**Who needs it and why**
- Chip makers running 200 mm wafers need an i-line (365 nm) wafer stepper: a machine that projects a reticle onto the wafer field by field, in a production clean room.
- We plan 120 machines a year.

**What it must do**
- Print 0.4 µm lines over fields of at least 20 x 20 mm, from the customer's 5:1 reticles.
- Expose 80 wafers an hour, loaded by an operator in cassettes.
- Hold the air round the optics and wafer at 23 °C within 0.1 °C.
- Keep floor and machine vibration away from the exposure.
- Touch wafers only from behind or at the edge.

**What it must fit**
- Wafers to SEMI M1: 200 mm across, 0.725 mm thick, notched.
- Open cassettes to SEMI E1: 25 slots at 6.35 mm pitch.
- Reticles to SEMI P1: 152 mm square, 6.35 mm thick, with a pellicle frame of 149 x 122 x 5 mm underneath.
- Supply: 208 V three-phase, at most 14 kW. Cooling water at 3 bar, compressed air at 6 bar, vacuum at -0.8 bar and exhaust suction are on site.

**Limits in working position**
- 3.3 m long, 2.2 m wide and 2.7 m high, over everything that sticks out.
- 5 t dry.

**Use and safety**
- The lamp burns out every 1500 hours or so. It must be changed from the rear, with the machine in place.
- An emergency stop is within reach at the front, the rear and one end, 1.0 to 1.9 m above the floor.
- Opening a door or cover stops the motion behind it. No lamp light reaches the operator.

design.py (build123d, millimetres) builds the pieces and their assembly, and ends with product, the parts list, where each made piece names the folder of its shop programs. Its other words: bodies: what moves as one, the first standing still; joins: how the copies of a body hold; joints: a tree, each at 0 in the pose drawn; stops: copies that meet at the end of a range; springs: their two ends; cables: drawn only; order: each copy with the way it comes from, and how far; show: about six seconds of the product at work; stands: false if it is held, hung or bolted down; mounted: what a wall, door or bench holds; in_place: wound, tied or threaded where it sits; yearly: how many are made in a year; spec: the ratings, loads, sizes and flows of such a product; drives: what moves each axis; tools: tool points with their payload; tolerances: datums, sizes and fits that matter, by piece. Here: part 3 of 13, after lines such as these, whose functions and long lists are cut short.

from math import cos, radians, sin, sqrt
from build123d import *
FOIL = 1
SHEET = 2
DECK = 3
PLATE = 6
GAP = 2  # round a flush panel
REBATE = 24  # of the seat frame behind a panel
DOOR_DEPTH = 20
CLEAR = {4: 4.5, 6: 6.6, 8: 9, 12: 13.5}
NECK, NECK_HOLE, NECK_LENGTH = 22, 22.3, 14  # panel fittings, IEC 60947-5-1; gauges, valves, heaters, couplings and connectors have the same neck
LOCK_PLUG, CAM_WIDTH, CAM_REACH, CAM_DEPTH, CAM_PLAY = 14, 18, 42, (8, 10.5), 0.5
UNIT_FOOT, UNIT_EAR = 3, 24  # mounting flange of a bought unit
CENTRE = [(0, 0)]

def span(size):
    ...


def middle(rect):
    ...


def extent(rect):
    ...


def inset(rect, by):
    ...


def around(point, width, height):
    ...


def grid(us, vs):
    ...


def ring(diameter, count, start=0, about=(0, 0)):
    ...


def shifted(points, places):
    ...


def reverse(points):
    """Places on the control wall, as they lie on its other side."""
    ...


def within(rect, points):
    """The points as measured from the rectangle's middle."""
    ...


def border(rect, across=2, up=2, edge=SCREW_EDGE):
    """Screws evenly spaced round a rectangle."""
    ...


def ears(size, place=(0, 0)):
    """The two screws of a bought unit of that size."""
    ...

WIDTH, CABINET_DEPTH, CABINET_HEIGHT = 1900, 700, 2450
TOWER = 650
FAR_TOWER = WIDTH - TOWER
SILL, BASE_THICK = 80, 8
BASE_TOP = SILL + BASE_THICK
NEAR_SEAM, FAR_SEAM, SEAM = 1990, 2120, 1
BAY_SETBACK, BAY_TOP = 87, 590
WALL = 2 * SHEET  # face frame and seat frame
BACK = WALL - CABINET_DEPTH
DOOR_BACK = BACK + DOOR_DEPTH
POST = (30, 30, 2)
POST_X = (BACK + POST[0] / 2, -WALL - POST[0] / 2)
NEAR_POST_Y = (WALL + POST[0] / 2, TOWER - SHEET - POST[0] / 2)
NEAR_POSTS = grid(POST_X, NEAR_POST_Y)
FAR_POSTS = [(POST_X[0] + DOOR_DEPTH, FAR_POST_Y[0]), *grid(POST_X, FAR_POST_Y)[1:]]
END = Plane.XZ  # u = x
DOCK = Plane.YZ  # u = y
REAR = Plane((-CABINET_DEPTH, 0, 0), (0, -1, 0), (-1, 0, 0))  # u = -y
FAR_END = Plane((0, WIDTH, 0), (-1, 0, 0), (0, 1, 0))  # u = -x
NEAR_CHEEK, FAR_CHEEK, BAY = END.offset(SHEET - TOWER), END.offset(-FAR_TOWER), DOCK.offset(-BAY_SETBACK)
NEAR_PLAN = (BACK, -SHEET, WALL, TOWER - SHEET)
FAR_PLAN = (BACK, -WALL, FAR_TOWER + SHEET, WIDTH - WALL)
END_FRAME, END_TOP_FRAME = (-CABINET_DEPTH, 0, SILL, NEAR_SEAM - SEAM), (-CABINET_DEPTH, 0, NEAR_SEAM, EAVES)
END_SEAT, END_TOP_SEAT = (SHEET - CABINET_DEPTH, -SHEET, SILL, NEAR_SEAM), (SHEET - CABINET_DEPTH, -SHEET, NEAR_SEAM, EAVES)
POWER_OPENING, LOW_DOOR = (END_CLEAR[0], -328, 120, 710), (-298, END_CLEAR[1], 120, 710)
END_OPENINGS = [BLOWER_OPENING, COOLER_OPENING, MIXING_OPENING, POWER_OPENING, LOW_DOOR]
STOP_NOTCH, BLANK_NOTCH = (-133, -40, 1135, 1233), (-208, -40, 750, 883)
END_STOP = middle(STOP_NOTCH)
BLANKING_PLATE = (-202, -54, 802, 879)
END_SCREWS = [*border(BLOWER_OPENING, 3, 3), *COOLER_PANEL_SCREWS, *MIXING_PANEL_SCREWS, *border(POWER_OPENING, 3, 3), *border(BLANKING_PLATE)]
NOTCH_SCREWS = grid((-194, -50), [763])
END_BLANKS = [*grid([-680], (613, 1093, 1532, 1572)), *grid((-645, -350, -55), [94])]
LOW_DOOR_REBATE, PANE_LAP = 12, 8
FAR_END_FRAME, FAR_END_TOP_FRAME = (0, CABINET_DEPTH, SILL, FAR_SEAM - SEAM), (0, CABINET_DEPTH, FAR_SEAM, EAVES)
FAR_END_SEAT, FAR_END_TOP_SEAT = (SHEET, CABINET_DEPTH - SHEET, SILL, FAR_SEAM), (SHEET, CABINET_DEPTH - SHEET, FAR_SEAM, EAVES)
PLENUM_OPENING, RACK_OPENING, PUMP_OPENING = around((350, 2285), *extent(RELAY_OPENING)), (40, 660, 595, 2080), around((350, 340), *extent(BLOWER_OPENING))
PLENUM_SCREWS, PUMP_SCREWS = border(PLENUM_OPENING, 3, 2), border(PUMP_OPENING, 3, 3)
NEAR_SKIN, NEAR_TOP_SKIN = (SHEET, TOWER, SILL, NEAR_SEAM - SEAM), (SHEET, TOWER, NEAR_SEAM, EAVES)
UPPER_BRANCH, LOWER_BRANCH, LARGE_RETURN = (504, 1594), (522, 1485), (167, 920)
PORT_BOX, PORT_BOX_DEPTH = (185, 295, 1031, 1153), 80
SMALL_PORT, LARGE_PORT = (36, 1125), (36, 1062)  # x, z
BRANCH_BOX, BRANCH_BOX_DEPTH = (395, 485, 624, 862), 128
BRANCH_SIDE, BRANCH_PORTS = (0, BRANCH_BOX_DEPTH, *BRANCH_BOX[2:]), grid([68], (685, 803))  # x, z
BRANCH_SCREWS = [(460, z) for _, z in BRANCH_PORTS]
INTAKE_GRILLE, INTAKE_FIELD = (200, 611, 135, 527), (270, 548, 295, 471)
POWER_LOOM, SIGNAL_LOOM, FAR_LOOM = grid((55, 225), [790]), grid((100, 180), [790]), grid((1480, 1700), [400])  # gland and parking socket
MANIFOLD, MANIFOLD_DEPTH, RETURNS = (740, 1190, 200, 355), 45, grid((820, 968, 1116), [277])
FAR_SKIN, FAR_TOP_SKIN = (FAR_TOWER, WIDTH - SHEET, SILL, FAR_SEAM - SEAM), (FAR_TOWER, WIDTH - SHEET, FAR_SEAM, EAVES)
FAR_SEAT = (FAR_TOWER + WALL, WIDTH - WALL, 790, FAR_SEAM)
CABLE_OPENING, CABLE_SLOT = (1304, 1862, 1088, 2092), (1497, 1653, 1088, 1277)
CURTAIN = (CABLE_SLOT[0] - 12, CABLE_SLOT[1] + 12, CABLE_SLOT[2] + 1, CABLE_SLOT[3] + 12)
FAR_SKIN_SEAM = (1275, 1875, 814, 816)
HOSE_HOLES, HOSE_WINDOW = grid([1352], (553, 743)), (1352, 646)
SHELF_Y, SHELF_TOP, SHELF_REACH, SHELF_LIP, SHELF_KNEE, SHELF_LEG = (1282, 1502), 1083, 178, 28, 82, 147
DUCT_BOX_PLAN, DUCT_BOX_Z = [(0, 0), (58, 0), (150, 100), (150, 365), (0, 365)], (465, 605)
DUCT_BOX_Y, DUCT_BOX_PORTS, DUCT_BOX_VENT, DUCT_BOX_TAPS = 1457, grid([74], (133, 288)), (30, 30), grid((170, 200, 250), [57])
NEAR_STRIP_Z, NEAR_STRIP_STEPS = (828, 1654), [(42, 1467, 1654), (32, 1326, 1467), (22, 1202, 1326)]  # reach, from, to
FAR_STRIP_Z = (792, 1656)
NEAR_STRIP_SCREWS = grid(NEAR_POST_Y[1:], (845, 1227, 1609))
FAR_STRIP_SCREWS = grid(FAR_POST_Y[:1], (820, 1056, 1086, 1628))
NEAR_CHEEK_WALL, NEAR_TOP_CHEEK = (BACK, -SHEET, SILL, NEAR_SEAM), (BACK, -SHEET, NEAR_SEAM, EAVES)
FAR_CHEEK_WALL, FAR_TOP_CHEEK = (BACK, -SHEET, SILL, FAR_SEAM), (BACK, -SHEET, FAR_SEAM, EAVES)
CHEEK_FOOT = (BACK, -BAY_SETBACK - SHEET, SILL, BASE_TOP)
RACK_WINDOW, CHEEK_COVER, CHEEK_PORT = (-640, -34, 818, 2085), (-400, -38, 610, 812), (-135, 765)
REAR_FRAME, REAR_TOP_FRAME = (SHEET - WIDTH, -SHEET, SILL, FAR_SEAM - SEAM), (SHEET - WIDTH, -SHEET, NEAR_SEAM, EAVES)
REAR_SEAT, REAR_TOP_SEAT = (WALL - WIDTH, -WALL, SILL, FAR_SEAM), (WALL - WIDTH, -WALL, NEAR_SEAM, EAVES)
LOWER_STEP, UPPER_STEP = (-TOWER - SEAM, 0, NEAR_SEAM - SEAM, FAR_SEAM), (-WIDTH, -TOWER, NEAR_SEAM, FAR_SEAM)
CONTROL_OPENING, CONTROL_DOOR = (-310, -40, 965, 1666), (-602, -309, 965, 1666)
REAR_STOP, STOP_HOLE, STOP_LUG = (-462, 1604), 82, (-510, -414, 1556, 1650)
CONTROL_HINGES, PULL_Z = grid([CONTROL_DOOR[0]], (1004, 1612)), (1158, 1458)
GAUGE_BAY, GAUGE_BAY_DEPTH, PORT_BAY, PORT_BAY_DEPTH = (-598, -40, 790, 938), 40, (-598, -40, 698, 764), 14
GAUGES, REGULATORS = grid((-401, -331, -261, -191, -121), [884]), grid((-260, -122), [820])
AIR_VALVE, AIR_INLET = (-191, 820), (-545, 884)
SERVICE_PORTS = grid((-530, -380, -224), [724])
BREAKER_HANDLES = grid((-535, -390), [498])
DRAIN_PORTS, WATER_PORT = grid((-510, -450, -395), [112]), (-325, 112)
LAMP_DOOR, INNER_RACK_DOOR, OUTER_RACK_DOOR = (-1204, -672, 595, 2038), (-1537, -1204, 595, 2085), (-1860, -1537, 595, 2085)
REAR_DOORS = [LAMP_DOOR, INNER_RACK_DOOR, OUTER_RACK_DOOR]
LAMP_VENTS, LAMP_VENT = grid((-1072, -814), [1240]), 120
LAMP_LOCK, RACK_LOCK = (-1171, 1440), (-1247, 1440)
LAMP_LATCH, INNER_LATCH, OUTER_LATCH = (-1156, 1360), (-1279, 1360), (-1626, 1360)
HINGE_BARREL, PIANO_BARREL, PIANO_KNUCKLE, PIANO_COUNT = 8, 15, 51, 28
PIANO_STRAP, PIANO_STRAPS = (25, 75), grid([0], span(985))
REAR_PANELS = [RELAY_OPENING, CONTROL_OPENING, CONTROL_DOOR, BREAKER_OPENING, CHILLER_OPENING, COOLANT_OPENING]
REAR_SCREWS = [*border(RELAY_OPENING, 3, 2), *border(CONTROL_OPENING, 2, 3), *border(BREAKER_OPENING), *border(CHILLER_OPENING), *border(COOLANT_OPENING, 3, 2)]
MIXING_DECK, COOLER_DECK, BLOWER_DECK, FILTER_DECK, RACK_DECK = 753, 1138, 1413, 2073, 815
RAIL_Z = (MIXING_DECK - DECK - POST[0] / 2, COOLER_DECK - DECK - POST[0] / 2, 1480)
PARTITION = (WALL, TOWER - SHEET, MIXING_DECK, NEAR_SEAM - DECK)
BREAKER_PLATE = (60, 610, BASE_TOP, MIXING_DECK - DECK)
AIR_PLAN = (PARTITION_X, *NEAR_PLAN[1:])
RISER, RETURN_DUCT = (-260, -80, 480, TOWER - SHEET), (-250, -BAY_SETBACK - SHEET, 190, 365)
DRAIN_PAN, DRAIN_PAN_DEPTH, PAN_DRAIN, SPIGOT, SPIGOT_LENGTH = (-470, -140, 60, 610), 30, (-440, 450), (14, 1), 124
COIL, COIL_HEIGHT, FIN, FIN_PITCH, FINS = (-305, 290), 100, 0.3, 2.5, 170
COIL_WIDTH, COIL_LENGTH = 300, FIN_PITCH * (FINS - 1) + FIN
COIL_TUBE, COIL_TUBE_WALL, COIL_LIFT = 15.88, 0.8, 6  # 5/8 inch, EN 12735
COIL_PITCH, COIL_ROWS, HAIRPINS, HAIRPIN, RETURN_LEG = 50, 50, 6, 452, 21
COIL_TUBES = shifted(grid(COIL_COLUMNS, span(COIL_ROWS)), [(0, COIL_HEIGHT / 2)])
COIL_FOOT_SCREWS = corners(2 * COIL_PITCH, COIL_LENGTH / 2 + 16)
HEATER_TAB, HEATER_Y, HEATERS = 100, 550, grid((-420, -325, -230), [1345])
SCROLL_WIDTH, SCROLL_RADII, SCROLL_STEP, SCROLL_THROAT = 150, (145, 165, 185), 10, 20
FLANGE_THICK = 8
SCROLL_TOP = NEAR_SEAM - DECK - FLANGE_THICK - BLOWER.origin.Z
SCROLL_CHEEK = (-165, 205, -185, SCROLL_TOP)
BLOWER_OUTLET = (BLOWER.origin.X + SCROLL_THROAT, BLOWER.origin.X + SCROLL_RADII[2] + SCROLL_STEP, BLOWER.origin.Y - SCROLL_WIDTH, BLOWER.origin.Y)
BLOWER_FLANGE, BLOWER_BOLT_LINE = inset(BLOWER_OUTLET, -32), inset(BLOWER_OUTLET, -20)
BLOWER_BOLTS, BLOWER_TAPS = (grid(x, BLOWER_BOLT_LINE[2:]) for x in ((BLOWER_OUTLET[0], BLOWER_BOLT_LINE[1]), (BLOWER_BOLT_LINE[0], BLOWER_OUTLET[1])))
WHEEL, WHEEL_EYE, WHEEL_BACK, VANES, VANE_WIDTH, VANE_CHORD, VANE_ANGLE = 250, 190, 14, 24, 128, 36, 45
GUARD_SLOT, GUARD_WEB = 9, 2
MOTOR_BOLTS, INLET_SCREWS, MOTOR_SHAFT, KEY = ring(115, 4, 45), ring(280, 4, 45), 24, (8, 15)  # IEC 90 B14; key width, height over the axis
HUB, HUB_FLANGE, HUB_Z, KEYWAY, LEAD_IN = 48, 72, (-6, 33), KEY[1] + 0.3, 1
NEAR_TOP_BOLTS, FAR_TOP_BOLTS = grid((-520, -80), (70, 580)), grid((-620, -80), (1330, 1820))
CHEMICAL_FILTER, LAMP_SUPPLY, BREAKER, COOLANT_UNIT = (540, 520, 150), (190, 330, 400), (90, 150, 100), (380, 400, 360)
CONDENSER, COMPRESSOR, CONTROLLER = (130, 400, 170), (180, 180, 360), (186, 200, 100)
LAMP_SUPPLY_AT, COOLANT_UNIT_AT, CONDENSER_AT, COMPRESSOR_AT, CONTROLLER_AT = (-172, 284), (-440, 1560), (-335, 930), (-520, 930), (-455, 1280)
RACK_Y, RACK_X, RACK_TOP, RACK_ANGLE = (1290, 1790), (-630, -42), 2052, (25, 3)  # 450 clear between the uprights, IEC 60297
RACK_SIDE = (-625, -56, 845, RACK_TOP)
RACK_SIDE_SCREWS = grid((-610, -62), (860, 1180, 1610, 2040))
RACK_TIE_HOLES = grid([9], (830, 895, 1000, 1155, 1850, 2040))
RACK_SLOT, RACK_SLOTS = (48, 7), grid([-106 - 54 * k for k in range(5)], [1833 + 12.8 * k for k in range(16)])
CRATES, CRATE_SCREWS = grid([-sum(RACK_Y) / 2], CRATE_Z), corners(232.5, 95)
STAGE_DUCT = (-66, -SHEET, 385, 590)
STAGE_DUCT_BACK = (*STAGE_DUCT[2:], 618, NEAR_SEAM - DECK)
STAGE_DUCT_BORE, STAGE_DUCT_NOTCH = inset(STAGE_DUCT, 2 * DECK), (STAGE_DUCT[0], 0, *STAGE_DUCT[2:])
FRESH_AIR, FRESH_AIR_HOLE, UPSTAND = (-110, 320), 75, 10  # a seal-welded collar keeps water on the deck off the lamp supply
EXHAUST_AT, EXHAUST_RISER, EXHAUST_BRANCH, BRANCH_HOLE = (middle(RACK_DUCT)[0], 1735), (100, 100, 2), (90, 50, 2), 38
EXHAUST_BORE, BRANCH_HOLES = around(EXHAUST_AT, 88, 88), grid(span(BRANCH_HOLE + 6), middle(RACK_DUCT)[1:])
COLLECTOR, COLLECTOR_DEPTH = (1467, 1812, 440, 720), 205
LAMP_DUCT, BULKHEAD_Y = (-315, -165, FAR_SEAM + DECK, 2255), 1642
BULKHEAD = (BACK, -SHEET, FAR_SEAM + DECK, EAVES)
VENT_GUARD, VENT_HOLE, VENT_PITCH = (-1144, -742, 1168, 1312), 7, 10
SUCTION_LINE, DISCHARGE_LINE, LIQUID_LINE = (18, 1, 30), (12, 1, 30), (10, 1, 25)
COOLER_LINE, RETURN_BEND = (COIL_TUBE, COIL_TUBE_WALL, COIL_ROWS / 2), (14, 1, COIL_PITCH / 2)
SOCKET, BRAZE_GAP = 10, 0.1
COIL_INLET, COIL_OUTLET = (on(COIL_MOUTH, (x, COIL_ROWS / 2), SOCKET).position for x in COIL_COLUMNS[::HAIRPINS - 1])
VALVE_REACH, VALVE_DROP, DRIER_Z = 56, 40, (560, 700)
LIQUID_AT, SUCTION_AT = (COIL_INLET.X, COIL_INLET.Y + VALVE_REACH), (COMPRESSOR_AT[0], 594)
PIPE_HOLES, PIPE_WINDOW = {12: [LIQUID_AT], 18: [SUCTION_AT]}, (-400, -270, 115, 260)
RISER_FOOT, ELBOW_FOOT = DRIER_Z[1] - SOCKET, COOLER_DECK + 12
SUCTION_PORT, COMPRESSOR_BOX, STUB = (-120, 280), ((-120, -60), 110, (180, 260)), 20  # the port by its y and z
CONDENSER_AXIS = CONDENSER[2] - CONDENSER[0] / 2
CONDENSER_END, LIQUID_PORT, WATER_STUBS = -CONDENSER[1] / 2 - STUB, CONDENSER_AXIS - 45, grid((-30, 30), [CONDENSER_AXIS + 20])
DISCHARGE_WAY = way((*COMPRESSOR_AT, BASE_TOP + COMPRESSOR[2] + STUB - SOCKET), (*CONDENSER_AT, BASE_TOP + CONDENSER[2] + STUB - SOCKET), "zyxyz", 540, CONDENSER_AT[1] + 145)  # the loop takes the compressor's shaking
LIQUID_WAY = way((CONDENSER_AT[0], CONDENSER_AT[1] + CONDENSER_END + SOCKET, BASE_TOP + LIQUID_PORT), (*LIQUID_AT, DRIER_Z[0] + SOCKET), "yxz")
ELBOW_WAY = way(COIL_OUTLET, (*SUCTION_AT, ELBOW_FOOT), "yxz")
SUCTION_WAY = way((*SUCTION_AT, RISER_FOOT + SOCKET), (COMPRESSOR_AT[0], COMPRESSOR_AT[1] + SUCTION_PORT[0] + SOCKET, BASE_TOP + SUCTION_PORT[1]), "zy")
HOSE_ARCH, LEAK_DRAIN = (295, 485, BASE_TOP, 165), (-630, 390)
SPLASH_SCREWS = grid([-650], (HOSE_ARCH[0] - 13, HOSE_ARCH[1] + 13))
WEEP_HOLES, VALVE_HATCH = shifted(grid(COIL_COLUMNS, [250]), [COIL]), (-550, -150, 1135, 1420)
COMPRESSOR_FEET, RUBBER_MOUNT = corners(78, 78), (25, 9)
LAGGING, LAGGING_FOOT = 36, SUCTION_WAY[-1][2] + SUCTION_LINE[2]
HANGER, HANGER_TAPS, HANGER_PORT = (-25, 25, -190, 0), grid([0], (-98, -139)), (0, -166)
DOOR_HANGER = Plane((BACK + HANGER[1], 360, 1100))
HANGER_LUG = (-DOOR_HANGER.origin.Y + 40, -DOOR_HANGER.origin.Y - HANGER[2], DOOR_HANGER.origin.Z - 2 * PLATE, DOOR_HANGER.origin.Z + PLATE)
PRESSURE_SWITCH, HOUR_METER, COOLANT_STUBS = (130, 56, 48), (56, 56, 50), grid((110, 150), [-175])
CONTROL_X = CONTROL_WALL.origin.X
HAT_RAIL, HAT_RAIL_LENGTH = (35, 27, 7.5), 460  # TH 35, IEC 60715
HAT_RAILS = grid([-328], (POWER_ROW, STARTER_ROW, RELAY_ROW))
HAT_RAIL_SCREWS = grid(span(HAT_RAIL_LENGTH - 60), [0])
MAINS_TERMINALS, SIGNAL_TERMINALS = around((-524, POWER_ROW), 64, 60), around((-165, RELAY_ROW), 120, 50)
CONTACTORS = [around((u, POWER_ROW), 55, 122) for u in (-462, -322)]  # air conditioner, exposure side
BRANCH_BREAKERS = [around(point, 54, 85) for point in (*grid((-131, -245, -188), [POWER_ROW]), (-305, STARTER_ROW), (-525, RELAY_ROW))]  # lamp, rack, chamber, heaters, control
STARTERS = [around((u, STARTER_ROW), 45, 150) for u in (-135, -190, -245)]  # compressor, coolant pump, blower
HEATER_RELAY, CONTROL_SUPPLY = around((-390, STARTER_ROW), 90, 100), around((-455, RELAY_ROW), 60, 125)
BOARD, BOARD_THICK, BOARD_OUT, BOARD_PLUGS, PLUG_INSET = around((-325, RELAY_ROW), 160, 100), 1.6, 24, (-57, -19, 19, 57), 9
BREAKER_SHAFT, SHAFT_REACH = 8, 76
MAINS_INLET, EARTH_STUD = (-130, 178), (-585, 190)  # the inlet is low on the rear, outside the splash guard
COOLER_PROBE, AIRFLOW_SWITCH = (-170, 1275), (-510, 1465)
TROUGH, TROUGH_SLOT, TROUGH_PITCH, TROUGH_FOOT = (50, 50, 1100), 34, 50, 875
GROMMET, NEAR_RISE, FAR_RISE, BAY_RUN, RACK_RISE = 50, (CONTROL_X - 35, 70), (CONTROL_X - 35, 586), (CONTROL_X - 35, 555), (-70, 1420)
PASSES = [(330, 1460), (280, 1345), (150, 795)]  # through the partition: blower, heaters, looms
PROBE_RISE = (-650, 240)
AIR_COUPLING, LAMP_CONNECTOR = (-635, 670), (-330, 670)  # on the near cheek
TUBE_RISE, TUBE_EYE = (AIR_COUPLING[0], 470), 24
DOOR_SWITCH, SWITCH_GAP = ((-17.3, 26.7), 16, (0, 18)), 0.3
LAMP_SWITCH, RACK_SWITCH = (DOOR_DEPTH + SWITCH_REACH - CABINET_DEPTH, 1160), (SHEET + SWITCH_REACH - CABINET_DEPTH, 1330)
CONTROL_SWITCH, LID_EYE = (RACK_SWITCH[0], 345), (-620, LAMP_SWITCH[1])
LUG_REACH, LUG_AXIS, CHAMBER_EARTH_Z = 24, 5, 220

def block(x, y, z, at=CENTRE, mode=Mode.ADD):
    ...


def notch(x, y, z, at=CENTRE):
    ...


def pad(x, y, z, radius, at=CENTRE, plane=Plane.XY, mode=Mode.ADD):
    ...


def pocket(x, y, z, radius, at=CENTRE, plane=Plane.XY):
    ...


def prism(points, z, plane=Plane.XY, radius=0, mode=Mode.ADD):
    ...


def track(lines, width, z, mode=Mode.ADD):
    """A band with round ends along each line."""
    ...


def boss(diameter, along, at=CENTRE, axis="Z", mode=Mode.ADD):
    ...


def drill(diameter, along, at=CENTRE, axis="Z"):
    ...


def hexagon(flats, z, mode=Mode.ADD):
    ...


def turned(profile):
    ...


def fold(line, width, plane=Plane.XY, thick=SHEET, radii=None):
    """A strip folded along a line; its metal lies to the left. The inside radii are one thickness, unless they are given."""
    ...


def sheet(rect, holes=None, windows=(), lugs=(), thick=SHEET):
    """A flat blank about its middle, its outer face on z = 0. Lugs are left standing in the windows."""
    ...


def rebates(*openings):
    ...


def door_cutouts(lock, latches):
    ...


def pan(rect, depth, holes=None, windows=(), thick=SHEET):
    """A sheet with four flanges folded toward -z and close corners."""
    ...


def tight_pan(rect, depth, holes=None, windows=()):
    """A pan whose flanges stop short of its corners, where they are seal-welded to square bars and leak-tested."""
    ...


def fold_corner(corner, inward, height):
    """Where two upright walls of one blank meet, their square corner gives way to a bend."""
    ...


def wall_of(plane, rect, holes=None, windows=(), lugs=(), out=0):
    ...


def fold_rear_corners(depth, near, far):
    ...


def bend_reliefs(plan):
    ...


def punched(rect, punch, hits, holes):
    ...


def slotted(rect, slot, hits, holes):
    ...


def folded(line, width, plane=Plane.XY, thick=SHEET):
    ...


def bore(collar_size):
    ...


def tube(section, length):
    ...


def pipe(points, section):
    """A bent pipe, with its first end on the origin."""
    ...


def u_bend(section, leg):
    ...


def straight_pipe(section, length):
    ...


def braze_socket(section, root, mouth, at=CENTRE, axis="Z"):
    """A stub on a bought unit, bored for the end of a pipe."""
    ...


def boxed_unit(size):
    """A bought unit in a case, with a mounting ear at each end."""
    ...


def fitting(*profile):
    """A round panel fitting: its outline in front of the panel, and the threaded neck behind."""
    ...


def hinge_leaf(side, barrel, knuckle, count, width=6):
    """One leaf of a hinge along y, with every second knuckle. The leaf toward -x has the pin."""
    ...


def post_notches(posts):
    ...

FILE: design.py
def make_return_riser():
    u, v = (size / 2 for size in extent(RISER))
    top = MIXING_DECK - DECK - BASE_TOP
    with BuildPart() as piece:
        fold([(-u, v), (-u, -v), (u, -v), (u, v)], (0, top))
        notch(2 * u, (v - POST[0], v), (top - POST[1], top))
    return piece.part


def make_breaker_plate():
    holes = {6: [*shifted(ears(BREAKER), BREAKER_HANDLES), EARTH_STUD], 4: shifted(HAT_RAIL_SCREWS, HAT_RAILS[:1])}
    return sheet(BREAKER_PLATE, {size: reverse(points) for size, points in holes.items()}, [HOSE_ARCH], thick=DECK)


def make_cross_rail():
    return tube(POST, POST_X[1] - POST_X[0] - POST[0])


def make_mixing_deck():
    port_bay = (BACK, PORT_BAY_DEPTH + SHEET - CABINET_DEPTH, 0, TOWER)
    holes = {GROMMET: [NEAR_RISE, FAR_RISE], FRESH_AIR_HOLE: [FRESH_AIR], SPIGOT[0] + 2: [PAN_DRAIN], TUBE_EYE: [TUBE_RISE], **PIPE_HOLES}
    return sheet(NEAR_PLAN, holes, [*post_notches(NEAR_POSTS), inset(RISER, WALL), port_bay, STAGE_DUCT_NOTCH], thick=DECK)


def make_partition():
    rails = [around(rail, *POST[:2]) for rail in grid(NEAR_POST_Y, RAIL_Z[1:])]
    holes = {6: reverse([*ears(CONTROLLER, CONTROLLER_AT), AIRFLOW_SWITCH]), NECK_HOLE: reverse([COOLER_PROBE]), 4: reverse(shifted(HAT_RAIL_SCREWS, HAT_RAILS[1:])), GROMMET: PASSES}
    return sheet(PARTITION, holes, rails, thick=DECK)


def make_cooler_deck():
    air = around(COIL, COIL_WIDTH - 10, COIL_LENGTH - 10)
    return sheet(AIR_PLAN, {4: shifted(COIL_FOOT_SCREWS, [COIL]), 10: WEEP_HOLES, **PIPE_HOLES}, [*post_notches(NEAR_POSTS[2:]), air, STAGE_DUCT_NOTCH], thick=DECK)


def make_blower_deck():
    """A tab folded down from its window carries the heaters."""
    x, y = middle(AIR_PLAN)
    tab = HEATER_Y - y
    with BuildPart() as piece:
        add(sheet(AIR_PLAN, None, [*post_notches(NEAR_POSTS[2:]), (*around(COIL, COIL_WIDTH, 420)[:3], HEATER_Y + 4 * DECK), STAGE_DUCT_NOTCH], thick=DECK))
        fold([(tab + 4 * DECK, 0), (tab, 0), (tab, -HEATER_TAB)], tuple(COIL[0] - x + side for side in span(COIL_WIDTH - 4 * DECK)), Plane.YZ, DECK)
        drill(NECK_HOLE, (tab, tab + DECK), shifted(HEATERS, [(-x, -BLOWER_DECK)]), "Y")
    return piece.part


def make_near_ceiling():
    return sheet(NEAR_PLAN, {CLEAR[6]: NEAR_TOP_BOLTS + BLOWER_BOLTS, 36: [PROBE_RISE]}, [BLOWER_OUTLET, STAGE_DUCT_BORE, *bend_reliefs(NEAR_PLAN)], thick=DECK)


def make_rack_deck():
    behind_doors = [(BACK, DOOR_BACK, FAR_TOWER, WIDTH), *[around(post, *POST[:2]) for post in FAR_POSTS[:2]]]
    return sheet(FAR_PLAN, {GROMMET: [RACK_RISE], 4: [RACK_SWITCH]}, [*behind_doors, *post_notches(FAR_POSTS[2:]), around(EXHAUST_AT, *EXHAUST_RISER[:2])], thick=DECK)


def make_rack_upright():
    """An angle with its heel on the origin. Both legs are tapped alike, so that it fits every corner."""
    leg, wall = RACK_ANGLE
    side_screws = shifted(RACK_SIDE_SCREWS[:4], [(-RACK_X[0], -RACK_DECK)])
    crate_screws = [(-u - RACK_Y[0], v - RACK_DECK) for u, v in shifted(CRATE_SCREWS[2:], CRATES)]
    with BuildPart() as piece:
        prism([(0, 0), (leg, 0), (leg, wall), (wall, wall), (wall, leg), (0, leg)], (0, RACK_TOP - RACK_DECK))
        for axis in "XY":
            drill(4, 2 * wall, side_screws, axis)
            drill(6, 2 * wall, crate_screws, axis)
            drill(7, 2 * wall, shifted(RACK_TIE_HOLES, [(0, -RACK_DECK)]), axis)
    return piece.part


def make_far_ceiling():
    return sheet(FAR_PLAN, {CLEAR[6]: FAR_TOP_BOLTS}, [EXHAUST_BORE, *bend_reliefs(FAR_PLAN)], thick=DECK)


def make_return_duct():
    u, v = (size / 2 for size in extent(RETURN_DUCT))
    return folded([(u, v), (-u, v), (-u, -v), (u, -v)], (0, FAR_TOWER - TOWER))


def make_bay_skin():
    """Front and lid of the bay between the towers, about the middle of their fold."""
    about = [(BAY_SETBACK, -WIDTH / 2)]
    with BuildPart() as piece:
        fold([(0, SILL - BAY_TOP), (0, 0), (BACK + BAY_SETBACK, 0)], FAR_TOWER - TOWER, Plane.XZ)
        left, right, bottom, top = inset(MANIFOLD, 10)
        notch((-SHEET, 0), (left, right), (bottom - BAY_TOP, top - BAY_TOP), [(0, -WIDTH / 2)])
        drill(4, (-SHEET, 0), shifted([LAMP_SWITCH], about))
        drill(10, (-SHEET, 0), shifted([LID_EYE], about))
    return piece.part


def make_gauge_bay():
    rect = inset(GAUGE_BAY, -SHEET)
    return mirror(pan(rect, GAUGE_BAY_DEPTH - SHEET, {NECK_HOLE: [*GAUGES, *REGULATORS, AIR_VALVE, AIR_INLET]}), Plane.XY)


def make_port_bay():
    return mirror(pan(inset(PORT_BAY, -SHEET), PORT_BAY_DEPTH - SHEET, {NECK_HOLE: SERVICE_PORTS}), Plane.XY)

def make_rear_seat_frame():
    """The seats of the rear's panels, with those of both ends folded forward."""
    end_holes = {4: [*END_SCREWS, *END_BLANKS, *NOTCH_SCREWS], NECK_HOLE: [END_STOP], 40: [middle(BLANKING_PLATE)]}
    with BuildPart() as piece:
        wall_of(REAR, REAR_SEAT, {4: REAR_SCREWS, NECK_HOLE: [REAR_STOP, WATER_PORT, MAINS_INLET, *DRAIN_PORTS]}, [*rebates(*REAR_PANELS), *REAR_DOORS, GAUGE_BAY, PORT_BAY, (*LOWER_STEP[:2], NEAR_SEAM, FAR_SEAM)], [STOP_LUG, HANGER_LUG], -SHEET)
        wall_of(END, END_SEAT, end_holes, [*rebates(*END_OPENINGS[:4]), inset(LOW_DOOR, LOW_DOOR_REBATE)], [inset(STOP_NOTCH, -REBATE), inset(BLANK_NOTCH, -REBATE)], -SHEET)
        wall_of(FAR_END, FAR_END_SEAT, {4: border(RACK_OPENING, 2, 4) + PUMP_SCREWS}, rebates(RACK_OPENING, PUMP_OPENING), out=-SHEET)
        fold_rear_corners(SHEET, END_SEAT, FAR_END_SEAT)
    return piece.part


def make_rear_frame():
    """The skin of the rear and of both ends, with round corners between them."""
    with BuildPart() as piece:
        wall_of(REAR, REAR_FRAME, {NECK_HOLE: [WATER_PORT, MAINS_INLET, *DRAIN_PORTS]}, [*REAR_PANELS, *REAR_DOORS, GAUGE_BAY, PORT_BAY, LOWER_STEP])
        wall_of(END, END_FRAME, {CLEAR[4]: END_BLANKS}, END_OPENINGS)
        wall_of(FAR_END, FAR_END_FRAME, None, [RACK_OPENING, PUMP_OPENING])
        fold_rear_corners(0, END_FRAME, FAR_END_FRAME)
    return piece.part


def make_near_skin():
    """The near tower's docking face, with its cheek folded into the bay."""
    holes = {bore(75): [UPPER_BRANCH], bore(100): [LOWER_BRANCH], bore(150): [LARGE_RETURN], NECK_HOLE: POWER_LOOM + SIGNAL_LOOM, 4: border(INTAKE_GRILLE, 3, 3) + NEAR_STRIP_SCREWS}
    cheek_holes = {GROMMET: [BAY_RUN, SUCTION_WAY[-1][::2]], NECK_HOLE: [AIR_COUPLING, LAMP_CONNECTOR], 4: border(VALVE_HATCH)}
    with BuildPart() as piece:
        wall_of(DOCK, NEAR_SKIN, holes, [(*inset(PORT_BOX, 10)[:3], COOLER_DECK - 2 * DECK), inset(BRANCH_BOX, 10), inset(INTAKE_FIELD, -6)])
        wall_of(NEAR_CHEEK, (*NEAR_CHEEK_WALL[:3], NEAR_SKIN[3]), cheek_holes, [CHEEK_FOOT, inset(RETURN_DUCT, WALL), PIPE_WINDOW, *rebates(VALVE_HATCH)])
        fold_corner((0, TOWER), (-1, -1), NEAR_SKIN[2:])
    return piece.part


def make_far_seat_frame():
    return sheet(FAR_SEAT, {4: border(CABLE_OPENING, 2, 6), CLEAR[4]: FAR_STRIP_SCREWS}, [*rebates(CABLE_OPENING), inset(CURTAIN, -1)])


def make_far_skin():
    """The far tower's docking face and cheek. A hook on the cheek's edge takes the tongue of the rack door's lock."""
    duct = (DUCT_BOX_Y + 20, DUCT_BOX_Y + DUCT_BOX_PLAN[-1][1] - 20, DUCT_BOX_Z[0] + 15, DUCT_BOX_Z[1] - 15)
    finger, tip = CAM_DEPTH[0] - CAM_PLAY - CABINET_DEPTH, RACK_LOCK[1] + CAM_REACH + 2
    doors, hook = (BACK, DOOR_BACK, BAY_TOP, FAR_SEAM), [(BACK, DOOR_BACK, tip, tip + 20), (BACK, finger, tip - 10, tip)]
    with BuildPart() as piece:
        wall_of(DOCK, FAR_SKIN, {20: HOSE_HOLES, NECK_HOLE: FAR_LOOM, 4: FAR_STRIP_SCREWS}, [CABLE_OPENING, FAR_SKIN_SEAM, duct])
        pocket(68, 56, (-SHEET, 0), 14, [HOSE_WINDOW], DOCK)
        wall_of(FAR_CHEEK, (*FAR_CHEEK_WALL[:3], FAR_SKIN[3]), {4: border(CHEEK_COVER), GROMMET: [BAY_RUN]}, [CHEEK_FOOT, RACK_WINDOW, doors, *rebates(CHEEK_COVER)], hook)
        fold_corner((0, FAR_TOWER), (-1, 1), FAR_SKIN[2:])
    return piece.part


# ---- Cabinet: duct fittings on the docking face


def make_return_manifold():
    return pan(MANIFOLD, MANIFOLD_DEPTH, {bore(125): RETURNS})


def make_port_box():
    side = -extent(PORT_BOX)[0] / 2
    with BuildPart() as piece:
        add(pan(PORT_BOX, PORT_BOX_DEPTH, {90: [middle(PORT_BOX)]}))
        for size, (x, z) in ((38, SMALL_PORT), (50, LARGE_PORT)):
            drill(bore(size), (side, side + SHEET), [(z - middle(PORT_BOX)[1], x - PORT_BOX_DEPTH)], "X")
    return piece.part


def make_branch_box():
    width, height = extent(BRANCH_BOX)
    with BuildPart() as piece:
        add(pan(BRANCH_BOX, BRANCH_BOX_DEPTH, {4: BRANCH_SCREWS}))
        notch((width / 2 - WALL, width / 2), height, (-BRANCH_BOX_DEPTH, 0))
    return piece.part


def make_branch_box_side():
    return sheet(BRANCH_SIDE, {bore(100): BRANCH_PORTS})


def make_shelf():
    half = (SHELF_Y[1] - SHELF_Y[0]) / 2
    with BuildPart() as piece:
        fold([(half, -SHELF_LIP), (half, 0), (-half, 0), (-half, -SHELF_LEG)], (0, SHELF_REACH - WALL), Plane.YZ)
        gusset = [(SHELF_LIP, -SHELF_LEG), (SHELF_REACH, -SHELF_LEG), (SHELF_REACH, -SHELF_LIP), (SHELF_LIP, -SHELF_KNEE)]
        prism(gusset, 2 * half, Plane.XZ, mode=Mode.SUBTRACT)
        fold([(SHELF_REACH, -SHELF_LIP), (SHELF_REACH, 0), (0, 0)], 2 * (half - WALL), Plane.XZ)
    return piece.part


def make_duct_box_wall():
    face = DUCT_BOX_PLAN[3][0]
    with BuildPart() as piece:
        fold(DUCT_BOX_PLAN, (0, DUCT_BOX_Z[1] - DUCT_BOX_Z[0] - WALL))
        drill(12, (face - SHEET, face), DUCT_BOX_TAPS, "X")
    return piece.part


def make_duct_box_floor():
    with BuildPart() as piece:
        prism(DUCT_BOX_PLAN, (0, SHEET))
    return piece.part


def make_duct_box_lid():
    with BuildPart() as piece:
        prism(DUCT_BOX_PLAN, (-SHEET, 0))
        drill(bore(125), (-SHEET, 0), DUCT_BOX_PORTS)
        drill(bore(38), (-SHEET, 0), [DUCT_BOX_VENT])
    return piece.part


def make_near_light_strip():
    reach, foot = 48, 34
    with BuildPart() as piece:
        fold([(reach, 0), (0, 0), (0, -foot)], (0, NEAR_STRIP_Z[1] - NEAR_STRIP_Z[0]))
        for left, z0, z1 in NEAR_STRIP_STEPS:
            notch((left, reach), (-SHEET, 0), (z0 - NEAR_STRIP_Z[0], z1 - NEAR_STRIP_Z[0]))
        drill(CLEAR[4], (0, SHEET), shifted(NEAR_STRIP_SCREWS, [(-TOWER, -NEAR_STRIP_Z[0])]), "X")
    return piece.part


def make_far_light_strip():
    with BuildPart() as piece:
        fold([(0, 28), (0, 0), (20, 0)], (0, FAR_STRIP_Z[1] - FAR_STRIP_Z[0]))
        drill(CLEAR[4], (0, SHEET), shifted(FAR_STRIP_SCREWS, [(-FAR_TOWER, -FAR_STRIP_Z[0])]), "X")
    return piece.part


# ---- Cabinet: inner ducts and brackets


def make_stage_duct():
    width, height = extent(STAGE_DUCT_BACK)
    with BuildPart() as piece:
        add(pan(around((0, 0), width, height + 2 * WALL), extent(STAGE_DUCT)[0]).moved(Pos(0, WALL)))
        split(bisect_by=Plane.XZ.offset(-height / 2))
    return piece.part


def make_stage_duct_neck():
    u, v = (size / 2 for size in extent(STAGE_DUCT))
    return folded([(u, v), (-u, v), (-u, -v), (u, -v)], (0, FILTER_DECK - NEAR_SEAM - 2 * DECK))


def make_exhaust_collector():
    top = extent(COLLECTOR)[1] / 2
    with BuildPart() as piece:
        add(pan(COLLECTOR, COLLECTOR_DEPTH))
        notch(extent(EXHAUST_BORE)[1], (top - SHEET, top), tuple(-x - SHEET - COLLECTOR_DEPTH for x in EXHAUST_BORE[1::-1]), [(middle(COLLECTOR)[0] - EXHAUST_AT[1], 0)])
    return piece.part


def make_exhaust_riser():
    with BuildPart() as piece:
        add(tube(EXHAUST_RISER, FAR_SEAM - DECK - COLLECTOR[3]))
        drill(BRANCH_HOLE, (-EXHAUST_RISER[1] / 2, 0), shifted(BRANCH_HOLES, [(0, -COLLECTOR[3])]), "Y")
    return piece.part


def make_exhaust_branch():
    return tube(EXHAUST_BRANCH, EXHAUST_AT[1] - EXHAUST_RISER[1] / 2 - RACK_Y[0])


def make_lamp_duct():
    u, v = (size / 2 for size in extent(LAMP_DUCT))
    return folded([(u, -v), (u, v), (-u, v), (-u, -v)], (0, BULKHEAD_Y - FAR_TOWER - WALL))


def make_exhaust_bulkhead():
    left, right, _, top = inset(LAMP_DUCT, WALL)
    return sheet(BULKHEAD, None, [(left, right, BULKHEAD[2], top)])


def make_instrument_hanger():
    return sheet(HANGER, {4: [tuple(DOOR_HANGER.to_local_coords(Vector(CONTROL_SWITCH)))[:2]], 6: HANGER_TAPS, NECK_HOLE: [HANGER_PORT]}, thick=PLATE)


def trough(length):
    """Open toward +y; the cables leave between its fingers."""
    width, depth, _ = TROUGH
    fold([(-width / 2, depth), (-width / 2, 0), (width / 2, 0), (width / 2, depth)], (0, length), thick=FOIL)
    pocket((8, 2 * depth), TROUGH_SLOT, width, 5, grid([0], range(TROUGH_PITCH // 2, length, TROUGH_PITCH)), Plane.YZ)


def make_cable_trough():
    with BuildPart() as piece:
        trough(TROUGH[2])
    return piece.part


# ---- Cabinet: doors


def meeting_door(opening, lock, latch, holes=None):
    """The tongue of the lamp door's lock passes through the two flanges that meet."""
    rect = inset(opening, GAP)
    with BuildPart() as piece:
        add(pan(rect, DOOR_DEPTH, holes, door_cutouts(lock, [latch])))
        notch((-CAM_REACH, 0), 2 * CAM_REACH - CAM_WIDTH, (-CAM_DEPTH[1] - CAM_PLAY, CAM_PLAY - CAM_DEPTH[0]), within(rect, [LAMP_LOCK]))
    return piece.part


def make_lamp_door():
    return meeting_door(LAMP_DOOR, LAMP_LOCK, LAMP_LATCH, {LAMP_VENT: LAMP_VENTS})


def make_vent_guard():
    rows = range(-LAMP_VENT // 2, LAMP_VENT // 2, VENT_PITCH)
    hits = [hit for hit in grid(rows, rows) if Vector(hit).length < (LAMP_VENT - VENT_HOLE) / 2]
    return punched(VENT_GUARD, Wire.make_circle(VENT_HOLE / 2), shifted(hits, LAMP_VENTS), None)


def make_piano_hinge_frame_leaf():
    return hinge_leaf(1, PIANO_BARREL, PIANO_KNUCKLE, PIANO_COUNT)


def make_piano_hinge_door_leaf():
    with BuildPart() as piece:
        add(hinge_leaf(-1, PIANO_BARREL, PIANO_KNUCKLE, PIANO_COUNT))
        block((-PIANO_STRAP[0], -PIANO_BARREL / 2 - 1), PIANO_STRAP[1], (0, SHEET), PIANO_STRAPS)
    return piece.part


def make_control_door():
    return sheet(inset(CONTROL_DOOR, GAP), {STOP_HOLE: [REAR_STOP]})


def make_door_pull():
    return folded([(-16, 0), (0, 0), (0, 22)], PULL_Z[1] - PULL_Z[0], Plane.XZ)


# ---- Cabinet: feet, refrigeration, air handling and power


def make_caster_fork():
    with BuildPart() as piece:
        boss(56, (-14, 0))
        boss(12, (0, 14))
        block(3, 36, (-58, -14), grid(span(39), [0]))
    return piece.part


def make_caster_wheel():
    with BuildPart() as piece:
        boss(60, 34, [(0, -48)], "X")
        fillet(piece.edges().filter_by(GeomType.CIRCLE), 5)
        boss(14, 36, [(0, -48)], "X")
    return piece.part


def make_condenser():
    diameter, length, top = CONDENSER
    with BuildPart() as piece:
        add(boxed_unit((diameter, length, 12)))
        block(60, 20, (12, 60), grid([0], span(280)))
        boss(diameter, length, [(0, CONDENSER_AXIS)], "Y")
        boss(16, (CONDENSER_END, 0), WATER_STUBS, "Y")
        for size, rise in ((30, 30), (56, 70), (16, 90)):  # water regulating valve
            boss(size, (top + rise - 45, top + rise), [(0, 165)])
        braze_socket(DISCHARGE_LINE, top - 5, top + STUB)
        braze_socket(LIQUID_LINE, -length / 2, CONDENSER_END, [(0, LIQUID_PORT)], "Y")
    return piece.part


def make_compressor():
    with BuildPart() as piece:
        boss(COMPRESSOR[0] - 10, (RUBBER_MOUNT[1], COMPRESSOR[2]))
        fillet(piece.edges().sort_by(Axis.Z)[-1], 55)
        pad(*COMPRESSOR[:2], (RUBBER_MOUNT[1], RUBBER_MOUNT[1] + UNIT_FOOT), 12)
        boss(RUBBER_MOUNT[0], (0, RUBBER_MOUNT[1]), COMPRESSOR_FEET)
        drill(CLEAR[6], (0, RUBBER_MOUNT[1] + UNIT_FOOT), COMPRESSOR_FEET)
        block(*COMPRESSOR_BOX)
        braze_socket(SUCTION_LINE, -80, SUCTION_PORT[0], [(0, SUCTION_PORT[1])], "Y")
        braze_socket(DISCHARGE_LINE, COMPRESSOR[2], COMPRESSOR[2] + STUB)
    return piece.part


def make_coolant_unit():
    length, width, top = COOLANT_UNIT
    with BuildPart() as piece:
        add(boxed_unit((length, width, 40)))
        pad(length - 30, (-width / 2, 0), (40, top), 12)  # tank
        boss(16, (top - 110, top + STUB), [(20 - length / 2, -133)])  # level glass
        boss(12, (top, top + STUB), COOLANT_STUBS)
        boss(120, (-40, length / 2), [(100, 98)], "X")  # pump and motor
        boss(90, (40, 350), [(-130, 130)])  # filter bowl
        boss(24, (-10, 130), grid([-130], (200, 320)), "Y")
        block((-185, -130), (30, 44), (192, 208))  # bypass valve
    return piece.part


def make_discharge_pipe():
    return pipe(DISCHARGE_WAY, DISCHARGE_LINE)


def make_liquid_pipe():
    return pipe(LIQUID_WAY, LIQUID_LINE)


def make_filter_drier():
    length = DRIER_Z[1] - DRIER_Z[0]
    with BuildPart() as piece:
        boss(58, (STUB, length - STUB))
        fillet(piece.edges().filter_by(GeomType.CIRCLE), 15)
        braze_socket(LIQUID_LINE, length / 2, 0)
        braze_socket(LIQUID_LINE, length / 2, length)
    return piece.part


def make_liquid_riser():
    return straight_pipe(LIQUID_LINE, COIL_INLET.Z - VALVE_DROP + SOCKET - RISER_FOOT)


def make_expansion_valve():
    with BuildPart() as piece:
        turned([(0, -14), (13, -14), (13, 18), (23, 24), (23, 28), (6, 34), (0, 34)])
        braze_socket(LIQUID_LINE, -14, -VALVE_DROP)
        braze_socket(COOLER_LINE, 4, -VALVE_REACH, axis="Y")
        drill(4, (-14, 0))  # orifice
    return piece.part


def make_suction_elbow():
    return pipe(ELBOW_WAY, SUCTION_LINE)


def make_suction_riser():
    return straight_pipe(COOLER_LINE, ELBOW_FOOT + SOCKET - RISER_FOOT)


def make_suction_pipe():
    return pipe(SUCTION_WAY, SUCTION_LINE)


def instrument(size):
    pad(*size[:2], (0, size[2]), 4)
    boss(6, (-8, 0))


def make_pressure_switch():
    face = PRESSURE_SWITCH[2]
    with BuildPart() as piece:
        instrument(PRESSURE_SWITCH)
        notch(14, 36, (face - 2, face), grid((-40, 40), [0]))
        boss(12, (face, face + 5))  # reset button
    return piece.part


def make_hour_meter():
    with BuildPart() as piece:
        instrument(HOUR_METER)
        notch(36, 12, (HOUR_METER[2] - 2, HOUR_METER[2]))
    return piece.part


def make_fresh_air_filter():
    spigot = bore(FRESH_AIR_HOLE) / 2 - 0.2
    with BuildPart() as piece:
        turned([(0, 6), (spigot - 2, 6), (spigot - 2, -12), (spigot, -12), (spigot, 0), (50, 0), (50, 70), (46, 70), (46, 66), (0, 66)])
    return piece.part


def make_drain_spigot():
    return straight_pipe(SPIGOT, SPIGOT_LENGTH)


def make_lamp_supply():
    front = -LAMP_SUPPLY[1] / 2
    with BuildPart() as piece:
        add(boxed_unit(LAMP_SUPPLY))
        block((-88, -48), (front - 8, front), (250, 320))  # its own breaker
        block((-76, -60), (front - 20, front), (278, 296))
        drill(110, (front, front + 4), grid([25], (120, 280)), "Y")  # fans
    return piece.part


def make_breaker():
    face = BREAKER[2]
    with BuildPart() as piece:
        add(boxed_unit(BREAKER))
        boss(44, (face, face + 12))  # rotary drive
        drill(1.5 * BREAKER_SHAFT, (face - 12, face + 12))
        drill(10, (face - 8, face), grid((-30, 0, 30), span(BREAKER[1] - 24)))
    return piece.part


def make_temperature_controller():
    return boxed_unit(CONTROLLER)


def make_drain_pan():
    """It reaches under fins, bends and valve; the return air passes round it. A second spigot stands in it round the liquid riser."""
    return mirror(tight_pan(DRAIN_PAN, DRAIN_PAN_DEPTH, {SPIGOT[0] - 2 * SPIGOT[1]: [PAN_DRAIN, LIQUID_AT]}), Plane.XY)


def make_suction_lagging():
    return flat_ring(LAGGING, SUCTION_LINE[0] + 0.1, MIXING_DECK - DECK - LAGGING_FOOT)


def make_splash_guard():
    """It keeps the water couplings and their hoses from the switchgear; a leak runs out through the base."""
    half, height = extent(HOSE_ARCH)[0] / 2 + SHEET, extent(HOSE_ARCH)[1] + SHEET
    with BuildPart() as piece:
        fold([(half + 18, SHEET), (half, SHEET), (half, height), (-half, height), (-half, SHEET), (-half - 18, SHEET)], (0, CONTROL_X - BACK), Plane.YZ)
        drill(CLEAR[4], (0, SHEET), shifted(SPLASH_SCREWS, [(-BACK, -middle(HOSE_ARCH)[0])]))
    return piece.part


def make_cooler_fins():
    with BuildPart() as piece:
        with Locations(*[(0, COIL_HEIGHT / 2, FIN_PITCH * k + FIN / 2) for k in range(FINS)]):
            Box(COIL_WIDTH, COIL_HEIGHT, FIN)
        block(FIN, (0, COIL_HEIGHT), (0, COIL_LENGTH), grid(span(COIL_WIDTH - FIN), [0]))
        drill(COIL_TUBE, (0, COIL_LENGTH), COIL_TUBES)
    return piece.part


def make_cooler_end_plate():
    with BuildPart() as piece:
        fold([(0, COIL_HEIGHT + 2 * COIL_LIFT), (0, 0), (28, 0)], COIL_WIDTH, Plane.YZ)
        drill(COIL_TUBE, (0, SHEET), shifted(COIL_TUBES, [(0, COIL_LIFT)]), "Y")
        drill(CLEAR[4], (0, SHEET), shifted(COIL_FOOT_SCREWS[1::2], [(0, -COIL_LENGTH / 2)]))
    return piece.part


def make_cooler_tube():
    return u_bend(COOLER_LINE, HAIRPIN)  # expanded into fins and end plates


def make_return_bend():
    return u_bend(RETURN_BEND, RETURN_LEG)


def make_air_heater():
    return fitting((17, 0), (17, 12), (8, 12), (8, 30), (18, 30), (18, 440))


def make_scroll_motor_cheek():
    return sheet(SCROLL_CHEEK, {95.2: CENTRE, CLEAR[8]: MOTOR_BOLTS}, thick=PLATE)


def make_scroll_wrapper():
    """Three quarter circles of growing radius, from the tongue round to the outlet."""
    step = SCROLL_STEP
    with BuildPart() as piece:
        for k, (radius, centre) in enumerate(zip(SCROLL_RADII, [(-step, -step), (step, -step), (step, step)])):
            with BuildSketch(Plane(centre, ring(2, 4, 90)[k], ring(2, 4)[k])):
                with Locations((radius, 0)):
                    Rectangle(SHEET, SCROLL_WIDTH, align=Align.MIN)
            revolve(axis=Axis(centre, (0, 0, 1)), revolution_arc=90)
        fold([(-step, SCROLL_RADII[0] - step), (SCROLL_THROAT, SCROLL_RADII[0] - step), (SCROLL_THROAT, SCROLL_TOP)], (0, SCROLL_WIDTH))
        block((0, SHEET), (step, SCROLL_TOP), (0, SCROLL_WIDTH), [(SCROLL_RADII[2] + step, 0)])
    return piece.part


def make_scroll_inlet_cheek():
    return sheet(SCROLL_CHEEK, {WHEEL + 6: CENTRE, 4: INLET_SCREWS})


def make_blower_flange():
    """One is welded to the scroll. The other lies on the ceiling, turned half round, and takes the screws in its threads."""
    return sheet(BLOWER_FLANGE, {CLEAR[6]: BLOWER_BOLTS, 6: BLOWER_TAPS}, [BLOWER_OUTLET], thick=FLANGE_THICK)


def make_blower_motor():
    with BuildPart() as piece:
        turned([(0, -265), (70, -265), (88, -245), (88, -30), (70, -16), (70, 0), (47.5, 0), (47.5, DECK), (0, DECK)])
        block((80, 130), 90, (-150, -60))
        drill(8, (-28, 0), MOTOR_BOLTS)
        drill(MOTOR_SHAFT + 0.1, (-30, DECK))
    return piece.part


def make_blower_motor_shaft():
    with BuildPart() as piece:
        boss(MOTOR_SHAFT, (-29, 50))
        boss(MOTOR_SHAFT + 8, (DECK + 0.2, PLATE + WHEEL_BACK + HUB_Z[0]))
        block((0, KEY[1]), KEY[0], (16, 48))
        drill(8, (18, 50))
    return piece.part


def make_impeller_hub():
    (back, nose), bore = HUB_Z, MOTOR_SHAFT / 2
    with BuildPart() as piece:
        turned([(bore, back + LEAD_IN), (bore + LEAD_IN, back), (HUB_FLANGE / 2, back), (HUB_FLANGE / 2, 0), (HUB / 2, 0),
                (HUB / 2, nose - LEAD_IN), (HUB / 2 - LEAD_IN, nose), (bore, nose)])
        notch((0, KEYWAY), KEY[0], HUB_Z)
    return piece.part


def flat_ring(outside, inside, thick=SHEET, screws=()):
    with BuildPart() as piece:
        boss(outside, (0, thick))
        drill(inside, (0, thick))
        if screws:
            drill(CLEAR[4], (0, thick), screws)
    return piece.part


def make_impeller_back():
    return flat_ring(WHEEL, HUB + 0.2)

def make_impeller_vane():
    with BuildPart() as piece:
        block(VANE_CHORD, SHEET, (0, VANE_WIDTH))
    return piece.part


def make_impeller_shroud():
    """The vanes are welded into its slots. A second one, halfway along them, halves their span."""
    with BuildPart() as piece:
        add(flat_ring(WHEEL, WHEEL_EYE - 16))
        with PolarLocations((WHEEL + WHEEL_EYE) / 4, VANES), Locations(Rot(0, 0, -VANE_ANGLE)):
            notch((-VANE_CHORD / 2, VANE_CHORD), SHEET + 0.2, (0, SHEET))
    return piece.part


def make_hub_washer():
    return flat_ring(40, CLEAR[8], DECK)


def make_inlet_ring():
    """Its eye is a finger guard of rings on four spokes."""
    with BuildPart() as piece:
        boss(300, (0, SHEET))
        with BuildSketch() as slots:
            for radius in range(WHEEL_EYE // 2 - 2, GUARD_SLOT, -GUARD_SLOT - GUARD_WEB):
                Circle(radius)
                Circle(radius - GUARD_SLOT, mode=Mode.SUBTRACT)
            for turn in (45, -45):
                Rectangle(WHEEL_EYE, 2 * GUARD_WEB, turn, mode=Mode.SUBTRACT)
        extrude(slots.sketch, amount=SHEET, mode=Mode.SUBTRACT)
        drill(CLEAR[4], (0, SHEET), INLET_SCREWS)
    return piece.part


# ---- Cabinet: switchgear, sensors and connectors


def make_mounting_rail():
    brim, crown, height = HAT_RAIL
    half = [(crown / 2, 0), (crown / 2, height - FOIL), (brim / 2, height - FOIL), (brim / 2, height), (crown / 2 - FOIL, height), (crown / 2 - FOIL, FOIL)]
    with BuildPart() as piece:
        prism([*half, *reverse(half)[::-1]], HAT_RAIL_LENGTH, Plane.YZ)
        drill(CLEAR[4], (0, FOIL), HAT_RAIL_SCREWS)
    return piece.part


def rail_case(rect, top):
    """A case whose foot snaps over the rail's brims."""
    (width, height), (brim, _, rail) = extent(rect), HAT_RAIL
    block(width, height, (rail - 3, top))
    notch(width, brim - 1, (0, rail))
    notch(width, brim, (rail - FOIL, rail))


def switchgear(rect, shoulder, depth, poles):
    """A unit on the rail, with a row of terminal screws on each shoulder."""
    width, height = extent(rect)
    rail_case(rect, shoulder)
    block(width, height - 36, (shoulder, depth))
    drill(min(8, 0.6 * width / poles), (shoulder - 6, shoulder), grid([width * ((k + 0.5) / poles - 0.5) for k in range(poles)], span(height - 18)))


def make_mains_terminals():
    with BuildPart() as piece:
        switchgear(MAINS_TERMINALS, 58, 66, 4)
    return piece.part


def make_signal_terminals():
    with BuildPart() as piece:
        switchgear(SIGNAL_TERMINALS, 56, 62, 20)
    return piece.part


def make_contactor():
    with BuildPart() as piece:
        switchgear(CONTACTORS[0], 90, 120, 3)
        notch(24, 12, (116, 120))
    return piece.part


def make_branch_breaker():
    with BuildPart() as piece:
        switchgear(BRANCH_BREAKERS[0], 56, 76, 3)
        block(48, (2, 10), (76, 86))
    return piece.part


def make_motor_starter():
    with BuildPart() as piece:
        switchgear(STARTERS[0], 80, 112, 3)
        boss(26, (112, 122), [(0, 30)])
    return piece.part


def make_heater_relay():
    with BuildPart() as piece:
        switchgear(HEATER_RELAY, 90, 105, 4)
        notch(5, extent(HEATER_RELAY)[1], (14, 52), grid(range(-36, 37, 9), [0]))  # heat sink
    return piece.part


def make_control_supply():
    with BuildPart() as piece:
        switchgear(CONTROL_SUPPLY, 105, 115, 6)
    return piece.part


def make_board_carrier():
    (width, height), top = extent(BOARD), BOARD_OUT + BOARD_THICK
    with BuildPart() as piece:
        rail_case(inset(BOARD, -3), top + 1.5)
        notch(width - 6, height - 6, (14, top))
        notch(width + 0.2, height + 0.2, (BOARD_OUT, top))
        notch(width + 0.2, height - 1, (top, top + 1.5))
    return piece.part


def make_interlock_board():
    with BuildPart() as piece:
        block(*extent(BOARD), (0, BOARD_THICK))
    return piece.part


def make_earth_stud():
    """Stud, serrated washer, ring lug and nut; the lug's barrel points to +y."""
    with BuildPart() as piece:
        boss(6, (-8, 12))
        boss(11, (0, 1))
        track([[(0, 0), (0, LUG_REACH / 2)]], 12, (1, 2.5))
        boss(7, (LUG_REACH / 2, LUG_REACH), [(0, LUG_AXIS)], "Y")
        hexagon(10, (2.5, 7.7))
    return piece.part


def make_grommet():
    with BuildPart() as piece:
        boss(GROMMET, (-DECK, 0))
        for z in (-DECK - 2, 0):
            boss(GROMMET + 6, (z, z + 2))
        drill(GROMMET - 8, (-DECK - 2, 2))
    return piece.part


def make_airflow_switch():
    with BuildPart() as piece:
        turned([(0, 6), (1.5, 6), (1.5, -8), (3, -8), (3, 0), (36, 0), (36, 26), (28, 30), (28, 52), (0, 52)])
    return piece.part


def make_door_switch():
    with BuildPart() as piece:
        pad(*DOOR_SWITCH, 2)
        boss(4, (-6, 0))
    return piece.part


def make_multi_coupling():
    with BuildPart() as piece:
        add(fitting((20, 0), (20, 8), (17, 8), (17, 26)))
        drill(6, (12, 26), ring(18, 4, 45))
    return piece.part


def make_power_connector():
    """The lamp takes two poles for each lead, and its cover's switch the pilot contacts."""
    return fitting((18, 0), (18, 4), (15, 4), (15, 28), (12, 28), (12, 10))


# ---- Cabinet: control rack


def make_rack_side():
    return slotted(RACK_SIDE, RACK_SLOT, RACK_SLOTS, {CLEAR[4]: RACK_SIDE_SCREWS, BRANCH_HOLE: shifted(BRANCH_HOLES, [(EXHAUST_AT[0], 0)])})
